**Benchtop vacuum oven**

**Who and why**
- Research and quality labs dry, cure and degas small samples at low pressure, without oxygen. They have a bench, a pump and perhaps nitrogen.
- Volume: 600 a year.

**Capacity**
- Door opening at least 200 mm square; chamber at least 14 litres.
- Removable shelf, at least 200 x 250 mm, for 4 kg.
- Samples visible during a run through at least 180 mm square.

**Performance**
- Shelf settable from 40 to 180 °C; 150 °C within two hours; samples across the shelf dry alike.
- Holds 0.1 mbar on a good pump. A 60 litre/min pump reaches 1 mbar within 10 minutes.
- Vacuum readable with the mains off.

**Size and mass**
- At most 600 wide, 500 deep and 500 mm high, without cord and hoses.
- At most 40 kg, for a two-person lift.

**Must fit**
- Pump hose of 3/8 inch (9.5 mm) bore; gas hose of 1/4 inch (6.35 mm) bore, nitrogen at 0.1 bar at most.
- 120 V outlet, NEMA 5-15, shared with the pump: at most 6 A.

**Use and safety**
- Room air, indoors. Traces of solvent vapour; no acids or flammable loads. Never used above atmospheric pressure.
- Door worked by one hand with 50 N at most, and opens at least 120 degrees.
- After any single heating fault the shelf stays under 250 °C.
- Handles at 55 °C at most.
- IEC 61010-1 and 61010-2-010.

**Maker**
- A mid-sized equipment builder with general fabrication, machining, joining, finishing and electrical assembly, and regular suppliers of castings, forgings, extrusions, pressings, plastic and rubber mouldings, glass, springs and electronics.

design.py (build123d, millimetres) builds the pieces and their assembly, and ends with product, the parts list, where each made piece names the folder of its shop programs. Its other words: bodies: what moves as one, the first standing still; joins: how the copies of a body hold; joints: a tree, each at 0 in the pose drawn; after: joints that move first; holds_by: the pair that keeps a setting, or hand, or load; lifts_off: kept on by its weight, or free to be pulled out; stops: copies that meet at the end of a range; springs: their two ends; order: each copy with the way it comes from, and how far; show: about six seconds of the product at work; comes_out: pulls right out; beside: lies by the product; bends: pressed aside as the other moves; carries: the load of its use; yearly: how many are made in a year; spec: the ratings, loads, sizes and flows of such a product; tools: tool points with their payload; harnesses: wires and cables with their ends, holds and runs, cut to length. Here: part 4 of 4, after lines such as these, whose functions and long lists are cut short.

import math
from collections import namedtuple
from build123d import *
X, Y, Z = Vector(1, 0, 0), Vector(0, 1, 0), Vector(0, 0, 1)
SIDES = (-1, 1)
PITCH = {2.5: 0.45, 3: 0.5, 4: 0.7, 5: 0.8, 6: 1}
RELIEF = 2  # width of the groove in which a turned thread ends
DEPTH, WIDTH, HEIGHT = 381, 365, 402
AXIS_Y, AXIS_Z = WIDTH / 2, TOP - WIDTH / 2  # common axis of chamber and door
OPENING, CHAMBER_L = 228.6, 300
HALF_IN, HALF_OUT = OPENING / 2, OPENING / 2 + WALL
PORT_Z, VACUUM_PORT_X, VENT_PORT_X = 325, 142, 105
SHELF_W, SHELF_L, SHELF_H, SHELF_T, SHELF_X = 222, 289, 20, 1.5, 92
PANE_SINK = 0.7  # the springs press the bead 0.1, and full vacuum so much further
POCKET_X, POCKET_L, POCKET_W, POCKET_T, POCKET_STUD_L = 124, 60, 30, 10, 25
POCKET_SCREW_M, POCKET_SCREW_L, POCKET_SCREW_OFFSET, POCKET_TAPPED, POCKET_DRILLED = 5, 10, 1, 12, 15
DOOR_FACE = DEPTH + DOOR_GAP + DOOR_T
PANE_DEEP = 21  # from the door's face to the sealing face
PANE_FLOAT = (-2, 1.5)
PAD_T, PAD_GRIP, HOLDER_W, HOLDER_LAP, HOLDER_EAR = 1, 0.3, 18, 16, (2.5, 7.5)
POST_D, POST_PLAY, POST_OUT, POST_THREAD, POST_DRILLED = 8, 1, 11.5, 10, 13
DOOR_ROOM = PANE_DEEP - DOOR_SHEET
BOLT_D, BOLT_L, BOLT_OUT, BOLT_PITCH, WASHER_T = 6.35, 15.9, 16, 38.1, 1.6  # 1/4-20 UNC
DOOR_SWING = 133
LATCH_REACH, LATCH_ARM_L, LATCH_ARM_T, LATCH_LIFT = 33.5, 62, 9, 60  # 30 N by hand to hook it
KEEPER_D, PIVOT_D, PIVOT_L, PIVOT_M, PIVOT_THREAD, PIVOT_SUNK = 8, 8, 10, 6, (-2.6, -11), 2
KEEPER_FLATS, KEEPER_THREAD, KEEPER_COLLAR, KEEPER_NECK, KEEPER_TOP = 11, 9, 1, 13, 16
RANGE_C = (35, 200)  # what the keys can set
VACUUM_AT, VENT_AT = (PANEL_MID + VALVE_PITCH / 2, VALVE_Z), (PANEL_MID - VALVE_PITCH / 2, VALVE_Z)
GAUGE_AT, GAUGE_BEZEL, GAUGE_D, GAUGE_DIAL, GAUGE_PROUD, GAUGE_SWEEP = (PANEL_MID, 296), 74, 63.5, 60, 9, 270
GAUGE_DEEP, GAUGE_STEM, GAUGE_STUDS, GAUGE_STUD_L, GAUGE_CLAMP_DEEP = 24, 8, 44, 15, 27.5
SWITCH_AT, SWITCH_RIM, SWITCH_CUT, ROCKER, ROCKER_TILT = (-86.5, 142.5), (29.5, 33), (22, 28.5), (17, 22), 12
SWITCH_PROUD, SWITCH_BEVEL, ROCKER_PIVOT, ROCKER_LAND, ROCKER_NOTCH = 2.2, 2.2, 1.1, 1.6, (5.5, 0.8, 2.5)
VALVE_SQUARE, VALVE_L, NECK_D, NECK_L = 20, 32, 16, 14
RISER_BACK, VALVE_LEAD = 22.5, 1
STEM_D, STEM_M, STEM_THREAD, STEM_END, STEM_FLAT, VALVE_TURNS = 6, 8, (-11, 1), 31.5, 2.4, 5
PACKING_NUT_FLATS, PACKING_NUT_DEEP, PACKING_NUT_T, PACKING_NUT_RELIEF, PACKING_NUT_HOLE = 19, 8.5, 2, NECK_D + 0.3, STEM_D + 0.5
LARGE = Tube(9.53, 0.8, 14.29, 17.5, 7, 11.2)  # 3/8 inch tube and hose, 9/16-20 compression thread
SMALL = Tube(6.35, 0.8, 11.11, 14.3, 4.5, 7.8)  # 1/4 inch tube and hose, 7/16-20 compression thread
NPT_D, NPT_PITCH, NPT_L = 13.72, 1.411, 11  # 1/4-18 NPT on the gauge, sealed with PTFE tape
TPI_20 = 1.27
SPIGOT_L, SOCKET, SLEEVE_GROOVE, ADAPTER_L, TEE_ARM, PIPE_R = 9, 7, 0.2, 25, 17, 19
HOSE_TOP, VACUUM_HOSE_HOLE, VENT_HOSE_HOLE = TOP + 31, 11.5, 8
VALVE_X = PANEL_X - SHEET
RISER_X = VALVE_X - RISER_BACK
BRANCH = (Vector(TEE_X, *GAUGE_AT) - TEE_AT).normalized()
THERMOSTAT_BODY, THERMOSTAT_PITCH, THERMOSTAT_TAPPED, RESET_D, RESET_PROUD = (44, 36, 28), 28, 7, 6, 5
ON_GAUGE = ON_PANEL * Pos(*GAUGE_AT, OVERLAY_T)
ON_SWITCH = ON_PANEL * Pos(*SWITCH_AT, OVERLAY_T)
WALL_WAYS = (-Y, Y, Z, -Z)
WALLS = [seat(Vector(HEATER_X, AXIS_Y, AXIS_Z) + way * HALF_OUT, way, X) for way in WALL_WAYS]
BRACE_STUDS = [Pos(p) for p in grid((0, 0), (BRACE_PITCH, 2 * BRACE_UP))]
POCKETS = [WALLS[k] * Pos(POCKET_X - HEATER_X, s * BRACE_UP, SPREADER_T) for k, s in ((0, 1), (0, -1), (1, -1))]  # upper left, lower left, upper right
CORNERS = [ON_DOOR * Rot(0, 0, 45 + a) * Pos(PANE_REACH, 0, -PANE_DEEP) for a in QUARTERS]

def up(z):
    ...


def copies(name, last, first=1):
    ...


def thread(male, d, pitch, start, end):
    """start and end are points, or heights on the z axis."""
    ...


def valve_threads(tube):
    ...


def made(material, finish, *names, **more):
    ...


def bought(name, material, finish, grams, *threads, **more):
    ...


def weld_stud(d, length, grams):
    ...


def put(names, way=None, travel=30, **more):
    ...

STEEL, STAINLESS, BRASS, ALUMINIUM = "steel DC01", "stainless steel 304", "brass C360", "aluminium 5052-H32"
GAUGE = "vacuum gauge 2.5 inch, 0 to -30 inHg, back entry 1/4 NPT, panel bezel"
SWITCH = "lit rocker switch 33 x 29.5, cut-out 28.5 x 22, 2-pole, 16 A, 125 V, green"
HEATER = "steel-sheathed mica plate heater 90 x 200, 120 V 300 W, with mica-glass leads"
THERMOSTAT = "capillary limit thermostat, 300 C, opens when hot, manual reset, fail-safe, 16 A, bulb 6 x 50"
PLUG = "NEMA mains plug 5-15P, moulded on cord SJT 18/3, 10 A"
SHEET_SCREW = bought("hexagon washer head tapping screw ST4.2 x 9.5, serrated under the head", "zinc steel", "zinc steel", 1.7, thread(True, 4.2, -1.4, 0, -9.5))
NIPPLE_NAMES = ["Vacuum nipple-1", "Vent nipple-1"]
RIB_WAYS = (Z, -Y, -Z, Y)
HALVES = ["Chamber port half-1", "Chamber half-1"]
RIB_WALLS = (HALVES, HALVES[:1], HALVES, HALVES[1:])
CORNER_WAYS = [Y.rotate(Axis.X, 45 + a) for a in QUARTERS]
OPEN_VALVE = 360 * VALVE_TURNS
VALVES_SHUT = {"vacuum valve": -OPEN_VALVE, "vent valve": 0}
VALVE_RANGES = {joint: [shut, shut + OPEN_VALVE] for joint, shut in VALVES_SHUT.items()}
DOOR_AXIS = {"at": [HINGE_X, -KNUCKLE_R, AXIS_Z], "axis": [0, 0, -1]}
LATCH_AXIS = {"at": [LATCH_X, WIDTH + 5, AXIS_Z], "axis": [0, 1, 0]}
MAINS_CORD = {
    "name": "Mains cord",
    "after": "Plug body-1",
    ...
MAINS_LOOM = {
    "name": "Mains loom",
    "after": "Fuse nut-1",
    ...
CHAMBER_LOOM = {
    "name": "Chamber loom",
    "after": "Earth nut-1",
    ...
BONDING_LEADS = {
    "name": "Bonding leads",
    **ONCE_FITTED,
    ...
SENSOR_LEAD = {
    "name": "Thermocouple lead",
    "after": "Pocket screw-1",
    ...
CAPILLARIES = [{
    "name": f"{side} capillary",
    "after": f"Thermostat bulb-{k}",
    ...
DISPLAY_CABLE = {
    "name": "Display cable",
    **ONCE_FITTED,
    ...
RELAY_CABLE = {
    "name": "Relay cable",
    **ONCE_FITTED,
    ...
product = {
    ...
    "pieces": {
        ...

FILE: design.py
        **made(ALUMINIUM, "aluminium", "Shelf", "Chassis plate"),
        **made(ALUMINIUM, "white paint", "Badge", "Knob cap"),
        **made("aluminium 1050-H14", "aluminium", "Heat spreader", "Spreader angle"),
        **made("PC", "clear", "Window shield"),
        **made("silicone", "black rubber", "Pane pad"),
        **made("aluminium 6063-T6", "aluminium", "Pane holder"),
        **made("aluminium 6061-T6", "aluminium", "Sensor pocket"),
        **made(STEEL, "zinc steel", "Hinge leaf"),
        **made("free-cutting steel 11SMnPb30", "zinc steel", "Hinge pin"),
        **made("PA66 GF30", "black plastic", "Latch handle"),  # milled from 12 mm plate; keeps the keeper's heat from the thumb
        **made("stainless steel 303", "stainless steel", "Latch keeper", threads=[thread(True, 6, PITCH[6], -RELIEF, -KEEPER_THREAD)]),
        **made("PET", "#dde1e0 plastic", "Overlay"),
        **made("acrylic", "#14502d plastic", "Display filter"),
        **made("silicone", "#3c5296 plastic", "Keypad"),
        **made("FR4", "green", "Display board", "Power board"),
        **made(BRASS, "brass", "Vacuum valve body", threads=valve_threads(LARGE)),
        **made(BRASS, "brass", "Vent valve body", threads=valve_threads(SMALL)),
        **made("stainless steel 316", "stainless steel", "Valve stem", threads=[thread(True, STEM_M, VALVE_LEAD, *STEM_THREAD)]),
        **made(BRASS, "brass", "Packing washer", "Gland", "Knob bush"),
        **made("PTFE", "white plastic", "Packing"),
        **made(BRASS, "brass", "Packing nut", threads=[thread(False, NECK_D, VALVE_LEAD, -PACKING_NUT_DEEP, -RELIEF)]),
        **made("PA6", "black plastic", "Vacuum knob", "Vent knob"),
        **made("copper", "copper", "Vacuum pipe", "Vent pipe", "Gauge pipe", "Vent link"),

        **{f"{side} insulation": bought(f"glass wool blanket, 48 kg/m3, 450 C, cut to size, {side.lower()}", "glass wool", "#d9c98a felt", grams)
           for side, grams in (("Top", 255), ("Bottom", 420), ("Left", 145), ("Right", 155), ("Front", 65), ("Rear", 480))},
        "Pane": bought("toughened float glass 12 mm, EN 12150, cut to size, edges ground", "soda-lime glass", "clear", 2425),
        "Heater": bought(HEATER, STAINLESS, "stainless steel", 320),
        "Heater outlet": bought(HEATER, "steatite ceramic", "white ceramic", 13),
        "Limit thermostat": bought(THERMOSTAT, "bakelite", "black plastic", 60,
                                   *[thread(False, 4, PITCH[4], (s * THERMOSTAT_PITCH / 2, 0, 0), (s * THERMOSTAT_PITCH / 2, 0, THERMOSTAT_TAPPED)) for s in SIDES]),
        "Thermostat bulb": bought(THERMOSTAT, STAINLESS, "stainless steel", 8),
        "Thermocouple": bought("thermocouple K, ungrounded, sheath 6 x 50, glass-fibre lead, 400 C", STAINLESS, "stainless steel", 8),
        "Relay": bought("solid state relay 25 A, 24 to 380 V AC, control 3 to 32 V DC", "white plastic, potted", "white plastic", 103),
        "Terminal strip": bought("terminal strip, 5 poles, 2.5 mm2, 450 V, 24 A", "pa6", "white plastic", 11),
        "Fuse holder": bought("panel fuse holder 5 x 20, 250 V, with fuse T 8 A", "bakelite", "black plastic", 8, thread(True, 12, 1, 0, -10)),
        "Fuse nut": bought("panel nut M12x1, 15 x 3", "pa6", "black plastic", 0.4, thread(False, 12, 1, 0, 3)),
        "Cord bush": bought("strain relief bushing, hole 14 x 12.6, round cord 7.8, 1.2 mm panel", "pa6", "black plastic", 2.1),
        "Cord tie": bought("cable tie 4.8 x 200, nylon, 220 N", "pa6", "black plastic", 0.9, flexible=True),
        "Plug body": bought(PLUG, "pvc", "black plastic", 20),
        "Plug contacts": bought(PLUG, "brass", "brass", 7),
        "Switch housing": bought(SWITCH, "pa66", "black plastic", 12),
        "Switch rocker": bought(SWITCH, "pc", "#2f9a62 plastic", 3),
        "Heat lamp": bought("snap-in neon indicator lamp 11 mm, 125 V 0.3 W, green, with leads", "pc", "#14502d plastic", 4),
        "Grommet": bought("silicone grommet for a 20 mm hole, 20 x 15, 1.2 mm panel", "silicone", "black rubber", 1.8, flexible=True),
        "Lead clip": bought("nylon P-clip 3 mm, 10 wide, M4, black", "pa6", "black plastic", 0.45, flexible=True),
        "Foot": bought("rubber foot 25 x 12, screw hole M5, 14 kg", "rubber", "black rubber", 6),
        "Gauge case": bought(GAUGE, "mild steel S235", "chrome", 125, thread(True, NPT_D, NPT_PITCH, -GAUGE_DEEP - GAUGE_STEM, -GAUGE_DEEP - GAUGE_STEM - NPT_L),
                             *[thread(True, 4, 0.7, (s * GAUGE_STUDS / 2, 0, -GAUGE_DEEP), (s * GAUGE_STUDS / 2, 0, -GAUGE_DEEP - GAUGE_STUD_L)) for s in SIDES]),
        "Gauge dial": bought(GAUGE, "aluminium", "white paint", 3.8),
        "Gauge pointer": bought(GAUGE, "aluminium", "black paint", 0.2),
        "Gauge window": bought(GAUGE, "pc", "clear", 5.4),
        "Gauge clamp": bought("U-clamp for a 2.5 inch panel gauge", "zinc steel", "zinc steel", 33),
        "Gauge adapter": bought("female connector 1/4 tube x 1/4 NPT", "brass", "brass", 30, thread(False, NPT_D, NPT_PITCH, 0, NPT_L),
                                thread(True, SMALL.thread, TPI_20, ADAPTER_L - SPIGOT_L, ADAPTER_L)),
        "Tee": bought("compression union tee, 1/4 tube", "brass", "brass", 34, *[thread(True, SMALL.thread, TPI_20, way * (TEE_ARM - SPIGOT_L), way * TEE_ARM) for way in (Z, -Z, X)]),
        "Large tube nut": bought("compression nut with captive sleeve, 3/8 tube", "brass", "brass", 14, thread(False, LARGE.thread, TPI_20, -6.5, 1)),
        "Small tube nut": bought("compression nut with captive sleeve, 1/4 tube", "brass", "brass", 11, thread(False, SMALL.thread, TPI_20, -6.5, 1)),
        "Panel nut": bought("panel nut M16x1, 20 x 3", "brass", "nickel", 3.6, thread(False, NECK_D, 1, 0, 3)),

        **{name: SHEET_SCREW for name in ("Back screw", "Leg screw", "Housing screw", "Cover screw", "Panel screw", "Port screw", "Clip screw")},
        "Hinge bolt": bought("hexagon bolt 1/4-20 x 5/8", "zinc steel", "zinc steel", 6.5, thread(True, BOLT_D, TPI_20, 0, -BOLT_L)),
        "Earth nut": bought("nut M4 with captive toothed lock washer, A2", STAINLESS, "stainless steel", 0.9, thread(False, 4, PITCH[4], 0, 3.7)),
        "Hinge washer": bought("plain washer 1/4 SAE, 7.1 x 15.9 x 1.6", "zinc steel", "zinc steel", 2),
        "Lock washer": bought("split lock washer 1/4, 6.5 x 12.4 x 1.6", "zinc steel", "zinc steel", 1),
        "Retaining washer": bought("large or penny washer ISO7093 M4, 12 x 1, zinc steel", "zinc steel", "zinc steel", 0.8),
        "Post lock washer": bought("spring lock washer M4, DIN 127 B, 4.1 x 7.6 x 0.9", "zinc steel", "zinc steel", 0.2),
        "Latch pivot": bought("shoulder screw 8 x 10, M6, ISO 7379, 12.9", "alloy steel 12.9", "blackened steel", 11.1, thread(True, PIVOT_M, PITCH[PIVOT_M], *PIVOT_THREAD)),
        "Stop pin": bought("grooved pin 5 x 16, ISO 8744", "mild steel S235", "zinc steel", 2.4),
        "Brace stud": weld_stud(6, 20, 4),
        "Spreader stud": weld_stud(6, 16, 3.3),
        "Leg stud": weld_stud(6, 16, 3.3),
        "Sensor stud": weld_stud(6, POCKET_STUD_L, 5),
        "Sensor washer": bought("large or penny washer ISO7093 M6, 18 x 1.6, A2", STAINLESS, "stainless steel", 2.8),
        "Pocket screw": bought("hexagon flange bolt M5 x 10, DIN 6921, serrated, A2", STAINLESS, "stainless steel", 4.2,
                               thread(True, POCKET_SCREW_M, PITCH[POCKET_SCREW_M], 0, -POCKET_SCREW_L)),
        "Earth stud": weld_stud(4, 10, 0.9),
        "Shield pin": bought("weld pin 4 x 5, unthreaded, A2", STAINLESS, "stainless steel", 0.6),
        "Shield clip": bought("push-on retaining clip for a 4 mm pin, 12 x 1.2, stainless", "stainless spring steel 301", "stainless steel", 0.17, flexible=True),
        "Disc spring": bought("disc spring DIN 2093 A, 12.5 x 6.2 x 0.7, 660 N, heat-resistant to 500 C", "stainless steel X22CrMoV12-1", "stainless steel", 0.5),
        # stainless where the chamber's heat would spoil zinc
        **{name: {"bought": size, "material": STAINLESS, "finish": "stainless steel"} for size, names in {
            "ISO7045 M4x8": ["Chamber screw", "Liner screw"],
            "ISO4032 M6": ["Brace nut", "Leg nut", "Sensor nut"],
        }.items() for name in names},
        "Chamber standoff": {"bought": "STANDOFF M4x12", "material": "stainless steel 420", "finish": "stainless steel"},  # hardened, to clinch into 304
        **{name: {"bought": size} for size, names in {
            "ISO7045 M2.5x12": ["Strip screw"],
            "ISO7045 M3x6": ["Board screw"],
            "ISO7045 M4x6": ["Thermostat screw"],
            "ISO7045 M4x8": ["Retaining screw", "Relay screw"],
            "ISO7045 M5x8": ["Foot screw"],
            "ISO4026 M4x5": ["Knob screw"],
            "ISO4032 M4": ["Chassis nut"],
            "DIN466 M4": ["Thumb nut"],
            "NYLON M8": ["Latch washer"],
            "DIN137 M8": ["Wave washer"],
            "CLINCH M2.5": ["Strip nut"],
            "CLINCH M4": ["Relay nut"],
            "CLINCH M5": ["Foot nut"],
            "STANDOFF M3x10": ["Board standoff"],
            "STUD M4x10": ["Chassis stud"],
        }.items() for name in names},
    },
    "bodies": {
        "frame": ["Cabinet base-1"],
        "door": ["Door pan-1", "Window shield-1", "Badge-1", "Latch block-1", "Stop pin-1", "Latch washer-1", "Wave washer-1", "Latch pivot-1", *copies("Nut bar", 4, 3), *copies("Hinge leaf", 4, 3),
                 *copies("Hinge washer", 8, 5), *copies("Lock washer", 8, 5), *copies("Hinge bolt", 8, 5), *copies("Pane post", 4), *copies("Pane spring", 4),
                 *copies("Retaining washer", 4), *copies("Post lock washer", 4), *copies("Retaining screw", 4), "Door liner-1", *copies("Liner post", 8), *copies("Liner screw", 8),
                 *copies("Shield pin", 8), *copies("Shield clip", 8)],
        "pane": ["Pane-1", *copies("Pane pad", 4), *copies("Pane holder", 4)],
        "latch": ["Latch handle-1"],
        "shelf": ["Shelf-1"],
        "vacuum stem": ["Valve stem-1", "Vacuum knob-1", "Knob bush-1", "Knob screw-1"],
        "vent stem": ["Valve stem-2", "Vent knob-1", "Knob cap-1", "Knob bush-2", "Knob screw-2"],
        "rocker": ["Switch rocker-1"],
        "pointer": ["Gauge pointer-1"],
    },
    "joins": [
        # TIG seams, ground flush where they show
        ["Cabinet top-1", "Cabinet base-1", "weld"],
        *[[end, upright, "weld"] for end in ("Housing bottom-1", "Housing top-1") for upright in ("Housing back-1", "Housing post-1")],
        *[["Recess liner-1", end, "weld"] for end in ("Housing bottom-1", "Housing top-1")],
        ["Chamber half-1", "Chamber port half-1", "weld"],
        *[[name, half, "weld"] for name in ("Chamber back-1", "Chamber rim-1") for half in HALVES],
        *[[name, "Chamber port half-1", "weld"] for name in NIPPLE_NAMES],
        *[[hoop[k], hoop[k - 1], "weld"] for hoop in (copies("Rib", 4), copies("Rib", 8, 5), copies("Front rib", 4)) for k in range(4)],
        # TIG stitches, 30 long on both sides, laid from the middle outward
        *[[name, half, "weld"] for k, name in enumerate(copies("Rib", 8) + copies("Front rib", 4)) for half in RIB_WALLS[k % 4]],
        ["Back rib-1", "Chamber back-1", "weld"],
        *[[name, "Cabinet front-1", "weld"] for name in (*copies("Nut bar", 2), "Keeper block-1")],
        *[[name, "Door pan-1", "weld"] for name in (*copies("Nut bar", 4, 3), "Latch block-1")],
        # spot welds
        ["Recess liner-1", "Housing post-1", "weld"],
        *[["Cabinet front-1", half, "weld"] for half in ("Cabinet base-1", "Cabinet top-1")],
        # stud welds, on the bare sheet and through a template
        *[[name, "Door pan-1", "weld"] for name in (*copies("Pane post", 4), *copies("Liner post", 8), *copies("Shield pin", 8))],
        *[[name, "Chamber port half-1", "weld"] for name in (*copies("Brace stud", 4), *copies("Sensor stud", 2))],
        *[[name, "Chamber half-1", "weld"] for name in (*copies("Brace stud", 8, 5), "Sensor stud-3")],
        *[[f"Spreader stud-{k}", HALVES[place.position.Y > AXIS_Y], "weld"] for k, place in enumerate((wall * stud for wall in WALLS[2:] for stud in BRACE_STUDS), 1)],
        *[[name, "Chamber back-1", "weld"] for name in (*copies("Leg stud", 2), "Earth stud-1")],
        *[[name, "Housing bottom-1", "weld"] for name in copies("Earth stud", 4, 2)],
        ["Earth stud-5", "Cabinet base-1", "weld"],
        ["Earth stud-6", "Control panel-1", "weld"],
        # clinched, knurled or grooved
        *[[name, f"Front rib-{k // 2 + 1}", "press"] for k, name in enumerate(copies("Chamber standoff", 8))],
        *[[name, "Cabinet base-1", "press"] for name in copies("Foot nut", 4)],
        *[[name, "Housing bottom-1", "press"] for name in (*copies("Chassis stud", 2), *copies("Foot nut", 6, 5))],
        *[[name, "Control panel-1", "press"] for name in copies("Board standoff", 4)],
        *[[name, "Chassis plate-1", "press"] for name in (*copies("Board standoff", 8, 5), *copies("Relay nut", 2), *copies("Strip nut", 2))],
        *[[f"Hinge pin-{k}", f"Hinge leaf-{k}", "press"] for k in (1, 2)],
        ["Stop pin-1", "Latch block-1", "press"],
        ["Vacuum knob-1", "Knob bush-1", "overmould"],
        ["Vent knob-1", "Knob bush-2", "overmould"],
        # soft pieces and snap-in units
        ["Gasket-1", "Chamber rim-1", "snap"],
        *[[f"Shield clip-{k}", f"Shield pin-{k}", "clamp"] for k in range(1, 9)],
        *[[f"Pane pad-{k}", "Pane-1", "clamp"] for k in range(1, 5)],  # squeezed onto the glass by the holder's rigid jaw
        *[[name, "Cabinet base-1", "snap"] for name in copies("Grommet", 3)],
        *[[name, "Control panel-1", "snap"] for name in ("Switch housing-1", "Heat lamp-1")],
        ["Cord bush-1", "Housing back-1", "snap"],
        # only the sleeves are swaged on the tubes; the nuts turn on them and can be undone
        *[[f"Large tube nut-{k + 1}", f"{name}-1", "crimp"] for k, name in enumerate(("Vacuum pipe", "Vacuum hose tube", "Vacuum pipe"))],
        *[[f"Small tube nut-{k + 1}", f"{name}-1", "crimp"] for k, name in enumerate(("Vent link", "Vent hose tube", "Vent pipe", "Gauge pipe", "Vent link", "Vent pipe", "Gauge pipe"))],
        # adhesive film
        ["Overlay-1", "Control panel-1", "glue"],
        ["Display filter-1", "Overlay-1", "glue"],
        ["Badge-1", "Door pan-1", "glue"],
        ["Knob cap-1", "Vent knob-1", "glue"],
    ],

    "joints": [
        {"name": "door", "type": "hinge", "on": "frame", "moves": "door", **DOOR_AXIS, "range": [0, DOOR_SWING],
         "after": {"latch": LATCH_LIFT}, "lifts_off": True, "holds_by": "hand"},
        {"name": "latch", "type": "hinge", "on": "door", "moves": "latch", **LATCH_AXIS, "range": [0, LATCH_LIFT],
         "holds_by": ["Wave washer-1", "Latch handle-1"]},
        {"name": "pane", "type": "slide", "on": "door", "moves": "pane", "at": [DOOR_FACE - PANE_DEEP, AXIS_Y, AXIS_Z], "axis": [1, 0, 0], "range": PANE_FLOAT,
         "after": {"latch": LATCH_LIFT, "door": 90}},  # with the door shut, the gasket stops it short of the washers
        {"name": "shelf", "type": "slide", "on": "frame", "moves": "shelf", "at": [SHELF_X + SHELF_L / 2, AXIS_Y, AXIS_Z - HALF_IN], "axis": [1, 0, 0], "range": [0, CHAMBER_L + 10],
         "after": {"latch": LATCH_LIFT, "door": 110}, "comes_out": True, "lifts_off": True},
        *[{"name": f"{name} valve", "type": "screw", "on": "frame", "moves": f"{name} stem", "at": [VALVE_X, *at], "axis": [1, 0, 0], "pitch": VALVE_LEAD, "range": VALVE_RANGES[f"{name} valve"],
           "holds_by": [f"Packing-{k}", f"Valve stem-{k}"]} for k, name, at in ((1, "vacuum", VACUUM_AT), (2, "vent", VENT_AT))],
        {"name": "power", "type": "hinge", "on": "frame", "moves": "rocker", "at": (ON_SWITCH * up(ROCKER_PIVOT)).position, "axis": [0, -1, 0], "range": [0, 2 * ROCKER_TILT],
         "holds_by": ["Switch housing-1", "Switch rocker-1"]},
        {"name": "gauge", "type": "hinge", "on": "frame", "moves": "pointer", "at": (ON_GAUGE * up(5)).position, "axis": [1, 0, 0], "range": [0, GAUGE_SWEEP], "holds_by": "load"},
    ],
    "stops": [
        {"joint": "door", "at": 0, "between": ["Pane-1", "Gasket-1"]},
        {"joint": "door", "at": DOOR_SWING, "between": ["Hinge bolt-5", "Hinge bolt-1"]},
        {"joint": "latch", "at": 0, "between": ["Latch handle-1", "Latch keeper-1"]},
        {"joint": "latch", "at": LATCH_LIFT, "between": ["Latch handle-1", "Stop pin-1"]},
        {"joint": "pane", "at": PANE_FLOAT[0], "between": ["Pane holder-1", "Retaining washer-1"]},
        {"joint": "pane", "at": PANE_FLOAT[1], "between": ["Pane holder-1", "Door pan-1"]},
        *[{"joint": f"{name} valve", "at": at, "between": [f"Valve stem-{k}", stop]}
          for k, name in ((1, "vacuum"), (2, "vent")) for at, stop in zip(VALVE_RANGES[f"{name} valve"], (f"{name.title()} valve body-1", f"Packing washer-{k}"))],
    ],
    "bends": [["Gasket-1", "Pane-1"]],
    "springs": [{"copy": f"Pane spring-{k + 1}", "from": ["pane", (place * Pos(POST_OUT, 0, HOLDER_EAR[1])).position], "to": ["door", (place * Pos(POST_OUT, 0, DOOR_ROOM)).position]}
                for k, place in enumerate(CORNERS)],
    # Supply: 120 V, 5.1 A by the cord, through the 8 A fuse and the two-pole rocker (Mains cord, Mains loom).
    # The strip's poles: 1 neutral, 2 switched live, 3 live behind the limit thermostats, 4 switched neutral, 5 live behind the relay.
    # Every mains wire is AWG18, which the fuse protects; two wires that share an end are crimped in one twin ferrule or AWG14 terminal.
    # Heaters, 5 A: pole 2, both limit thermostats in series, pole 3, relay, pole 5, the two 48 ohm heaters in parallel, pole 4 (Chamber loom); the lamp lies across them.
    # A short in either heater blows the fuse, and each heated wall has a thermostat's bulb, which cuts off both.
    # Power board: 5 V, 0.6 A from poles 2 and 4. It feeds the display board with 0.1 A (Display cable) and the relay's input with 12 mA (Relay cable).
    # Display board: reads the thermocouple (its lead) and the two keys, and calls for heat through the Display cable.
    # The relay lies on heat paste, and gives its 6 W to the chassis plate.
    # Heat: under vacuum the thermocouple's spreader runs at about 240 C (230 to 255) for a shelf at 200 C; the controller allows for this, and is calibrated from the keys.
    # It aims at 260 C at most, where the bulbs see 270 C, and trips at 270 C. If the relay sticks, a thermostat opens at 280 to 300 C, and also if its capillary breaks.
    # It stays open until its button is pressed, by finger, on the outside of the housing's back.
    # The lip, which the door cools, keeps the gasket under 170 C.
    # Earth: the cord has a stud of its own in the housing; a second there is wired to the chamber, a third to the cabinet and the control panel.
    # All studs are masked from the powder coat; the covers are earthed by the teeth under their screws' heads.
    "harnesses": [MAINS_CORD, MAINS_LOOM, CHAMBER_LOOM, BONDING_LEADS, SENSOR_LEAD, *CAPILLARIES, DISPLAY_CABLE, RELAY_CABLE],
    "tools": [{"on": "Shelf-1", "at": [SHELF_X + SHELF_L / 2, AXIS_Y, AXIS_Z - HALF_IN + SHELF_H], "payload_kg": 5}],
    "beside": ["Cord tie-1"],
    "carries": [{"on": ["Shelf-1"], "newtons": 50}],
    "order": [
        {"group": "chamber", "steps": [
            put("Chamber port half-1"),
            put(NIPPLE_NAMES, -Y),
            put("Chamber half-1", Y),
            put("Chamber back-1", -X),
            put(["Back rib-1", *copies("Leg stud", 2), "Earth stud-1"], -X),
            *[put([f"Front rib-{k}", f"Rib-{k}", f"Rib-{k + 4}"], way) for k, way in enumerate(RIB_WAYS, 1)],
            put("Chamber rim-1", X),
            put([*copies("Brace stud", 4), *copies("Sensor stud", 2)], -Y),
            put([*copies("Brace stud", 8, 5), "Sensor stud-3"], Y),
            put(copies("Spreader stud", 4), Z),
            put(copies("Spreader stud", 8, 5), -Z),  # the weldment is now ground, drilled, passivated and leak-tested
            put(copies("Chamber standoff", 8), -X),
            put(copies("Heat spreader", 8), -X, CHAMBER_L),
            *[step for k, way in enumerate(WALL_WAYS[:2], 1) for step in (put(copies("Spreader angle", 2 * k, 2 * k - 1), way, 130), put([f"Heater-{k}", f"Heater outlet-{k}"], way))],
            *[put(copies(name, n * k, n * k - n + 1), way) for k, way in enumerate(WALL_WAYS, 1) for name, n in (("Heater brace", 2), ("Disc spring", 4), ("Brace nut", 4))],
            *[put(name, pocket.z_axis.direction) for k, pocket in enumerate(POCKETS, 1)
              for name in (f"Sensor pocket-{k}", f"Sensor washer-{k}", f"Disc spring-{16 + k}", f"Sensor nut-{k}")],
            put("Thermocouple-1", -X, POCKET_L),
            put("Pocket screw-1", -X),
            put("Earth nut-1", -X),
            put("Chamber leg-1", -X),
            put(copies("Leg nut", 2), -X),
            *[put(f"{side} insulation-1", way) for side, way in (("Left", -Y), ("Right", Y), ("Top", Z), ("Bottom", -Z))],
        ]},
        {"group": "front", "steps": [put("Cabinet front-1"), put([*copies("Nut bar", 2), "Keeper block-1"], -X)]},
        put("Cabinet base-1"),
        put(copies("Foot nut", 4), Z),
        put("Earth stud-5", -Y),
        put("@front", X),
        put("Cabinet top-1", Z, HEIGHT),  # clamped round the front before the seams are welded
        put(copies("Foot", 4), -Z),
        put(copies("Foot screw", 4), -Z),
        put(copies("Grommet", 3), -Y),
        put("Front insulation-1", -X, 420),
        put("@chamber", -X, 420),
        put(copies("Chamber screw", 8), X),
        put(copies("Leg screw", 2), -Z),
        put(copies("Thermostat bulb", 2), -X, POCKET_L),  # their switches wait outside, taped to the cabinet's side
        put(copies("Pocket screw", 3, 2), -X),
        put("Rear insulation-1", -X, 100),
        put(["Port cover-1", *copies("Lead clip", 2)], -Y),
        put([*copies("Port screw", 3), *copies("Clip screw", 2)], -Y),
        put("Back panel-1", -X),
        *[put(copies("Back screw", 2 * k, 2 * k - 1), way) for k, way in enumerate((-Y, Y, -Z), 1)],

        {"group": "corner", "steps": [put("Recess liner-1"), put("Housing post-1", -Y)]},
        {"group": "housing", "steps": [
            put("Housing bottom-1"),
            put(copies("Chassis stud", 2), -Z),
            put(copies("Foot nut", 6, 5), Z),
            put(["Housing back-1", *copies("Earth stud", 4, 2)], Z, 50),
            put("@corner", Z, 50),
            put("Housing top-1", Z, 50),
            put(copies("Foot", 6, 5), -Z),
            put(copies("Foot screw", 6, 5), -Z),
        ]},
        put("@housing", -Y),
        put(copies("Housing screw", 6), -Y, 160),  # tightened with all six feet on a flat bench
        put(copies("Limit thermostat", 2), path=[[28, 0, 0], [0, -140, 0]]),
        put(copies("Thermostat screw", 4), -X),
        put(["Large tube nut-3", "Small tube nut-3"], -Y, 150),
        put("Vacuum pipe-1", -Y, 150),
        put("Vent pipe-1", -Y, 150),
        {"group": "tee", "steps": [
            put("Tee-1"), put("Small tube nut-5", X), put("Small tube nut-6", -X), put("Small tube nut-7", BRANCH), put("Vent link-1", X), put("Gauge pipe-1", BRANCH),
        ]},
        put("@tee", X, 170),

        *[{"group": f"valve {k}", "steps": [
            put(f"{duty} valve body-1"),
            *[put(f"{name}-{k}", X, 60) for name in ("Valve stem", "Packing washer", "Packing", "Gland")],
            put(f"{size} tube nut-1", -X),
            put(f"{size} tube nut-2", Z),
        ]} for k, duty, size in ((1, "Vacuum", "Large"), (2, "Vent", "Small"))],
        {"group": "panel", "steps": [
            put("Control panel-1"),
            put(copies("Board standoff", 4), X),
            put("Earth stud-6", -X),
            put("Overlay-1", X),
            put("Display filter-1", -X, 50),
            put("Keypad-1", -X, 50),
            put("Display board-1", -X, 50),
            put(copies("Board screw", 4), -X, 50),
            put(["Switch housing-1", "Switch rocker-1"], X, 40),
            put("Heat lamp-1", X, 40),
            put(["Gauge case-1", "Gauge dial-1", "Gauge pointer-1", "Gauge window-1"], X, 60),
            put("Gauge clamp-1", -X, 50),
            put(copies("Thumb nut", 2), -X),
            put("Gauge adapter-1", -X),
            put("Small tube nut-4", -X),
            put("@valve 1", -X, 80),
            put("@valve 2", -X, 80),
            put(copies("Panel nut", 2), X, 40),
            put(copies("Packing nut", 2), X, 40),
        ]},
        put("@panel", X, 110),
        put(copies("Panel screw", 6), -Y, 160),
        put(["Vacuum hose tube-1", "Vent hose tube-1"], Z, 50),

        {"group": "chassis", "steps": [
            put("Chassis plate-1"),
            put([*copies("Board standoff", 8, 5), *copies("Relay nut", 2), *copies("Strip nut", 2)], Y),
            put(["Power board-1", "Relay-1", "Terminal strip-1"], -Y),
            put([*copies("Board screw", 8, 5), *copies("Relay screw", 2), *copies("Strip screw", 2)], -Y, 40),
        ]},
        put("@chassis", path=[[0, 0, 25], [0, -130, 0]]),
        put(copies("Chassis nut", 2), path=[[0, 0, 22], [0, -130, 0]]),
        put(["Fuse holder-1", "Cord bush-1"], -X, 50),
        put("Fuse nut-1", X, 45),
        put(["Plug body-1", "Plug contacts-1"], -X),
        put("Cord tie-1", in_place="tied"),
        put(copies("Earth nut", 3, 2), path=[[0, 0, 18], [0, -60, 0], [20, -80, 0]]),
        put("Earth nut-4", path=[[0, 0, 25], [0, -80, 0]]),
        put("Earth nut-5", -Y, 160),
        put("Earth nut-6", path=[[-35, 0, 0], [0, -120, 0]]),
        put("Side cover-1", -Y),
        put(copies("Cover screw", 10), -Y),

        put("Gasket-1", X),
        put("Shelf-1", X, 310),
        put("Latch keeper-1", Y),  # with threadlocker
        *[step for k in (1, 2) for step in ({"group": f"hinge {k}", "steps": [put(f"Hinge leaf-{k}"), put(f"Hinge pin-{k}", Z, 70)]}, put(f"@hinge {k}", X, 40))],
        *[put(copies(name, 4), -Y, 20) for name in ("Hinge washer", "Lock washer", "Hinge bolt")],
        *[step for k, duty in ((1, "Vacuum"), (2, "Vent")) for step in ({"group": f"knob {k}", "steps": [put(f"Knob bush-{k}"), put(f"{duty} knob-1", X)]}, put(f"@knob {k}", X))],
        put(copies("Knob screw", 2), path=[[0, 0, -22], [60, 0, 0]]),  # with threadlocker
        put("Knob cap-1", X),
        {"group": "pane", "steps": [put("Pane-1"), *[put(f"{name}-{k}", way) for k, way in enumerate(CORNER_WAYS, 1) for name in ("Pane pad", "Pane holder")]]},
        {"group": "door", "steps": [
            put("Door pan-1"),
            put([*copies("Nut bar", 4, 3), "Latch block-1", *copies("Pane post", 4), *copies("Liner post", 8), *copies("Shield pin", 8)], -X),  # pane posts and pins are masked from the powder
            put("Stop pin-1", Y),
            put(copies("Hinge leaf", 4, 3), -Y),
            *[put(copies(name, 8, 5), -Y) for name in ("Hinge washer", "Lock washer", "Hinge bolt")],
            put(["Window shield-1", *copies("Pane spring", 4)], -X),
            put(copies("Shield clip", 8), -X),
            put("@pane", -X, 80),
            put(copies("Retaining washer", 4), -X),
            put(copies("Post lock washer", 4), -X),
            put(copies("Retaining screw", 4), -X),
            put("Door liner-1", -X),
            put(copies("Liner screw", 8), -X),
            put("Badge-1", X),
        ]},
        put("@door", turn={**DOOR_AXIS, "angle": 45}, path=[[0, 0, 33], [100, 0, 0]]),
        put("Latch washer-1", Y),
        put("Latch handle-1", Y, turn={**LATCH_AXIS, "angle": 45}),
        put("Wave washer-1", Y),
        put("Latch pivot-1", Y),  # with threadlocker
    ],
    "show": [
        {"move": {"latch": LATCH_LIFT, "vacuum valve": -OPEN_VALVE}, "seconds": 0.5},
        {"move": {"door": 110}, "seconds": 0.9},
        {"move": {"shelf": 160}, "seconds": 0.5},
        {"move": {"shelf": 0}, "seconds": 0.4},
        {"move": {"door": 0}, "seconds": 0.8},
        {"move": {"latch": 0}, "seconds": 0.3},
        {"move": {"vacuum valve": 0, "gauge": 265, "pane": -PANE_SINK}, "seconds": 1.1},
        {"move": {"power": 2 * ROCKER_TILT}, "seconds": 0.2},
        {"light": True, "seconds": 0.4},
        {"move": {"vacuum valve": -OPEN_VALVE, "power": 0}, "seconds": 0.6},
        {"move": {"vent valve": 2 * 360, "gauge": 0, "pane": 0}, "seconds": 0.8},
    ],
    "spec": {
        "grams": 30000,
        "volts": 120,
        "watts": 610,
        "hot": {"Heater-1": 340, "Heater-2": 340},  # at the end of heating up to the highest setting
        "range_c": RANGE_C,
        "mbar": 0.013,
        "bake_c": 200,
        "loads": [{"in": "Chamber half-1", "bar": -1}, {"joint": "latch", "newtons": 150}],  # a hand's full force against the latch's stops
        "vacuum": [*HALVES, "Chamber rim-1", "Chamber back-1", "Pane-1", "Gasket-1", "Shelf-1", *NIPPLE_NAMES],  # what is baked; the cold pipes, valves and gauge hold vacuum too
        "mates": [["Vacuum hose tube-1", "hose 9.5", [RISER_X, VACUUM_AT[0], HOSE_TOP], [0, 0, 1]], ["Vent hose tube-1", "hose 6.35", [RISER_X, VENT_AT[0], HOSE_TOP], [0, 0, 1]]],
        "flows": [{"of": "air", "bar": -1, "in": [x, AXIS_Y - HALF_OUT, PORT_Z], "out": [RISER_X, at[0], HOSE_TOP - 2], "open": {**VALVES_SHUT, joint: VALVE_RANGES[joint][1]}, "shut": VALVES_SHUT, "bore": 4}
                  for joint, x, at in (("vacuum valve", VACUUM_PORT_X, VACUUM_AT), ("vent valve", VENT_PORT_X, VENT_AT))],
    },
}
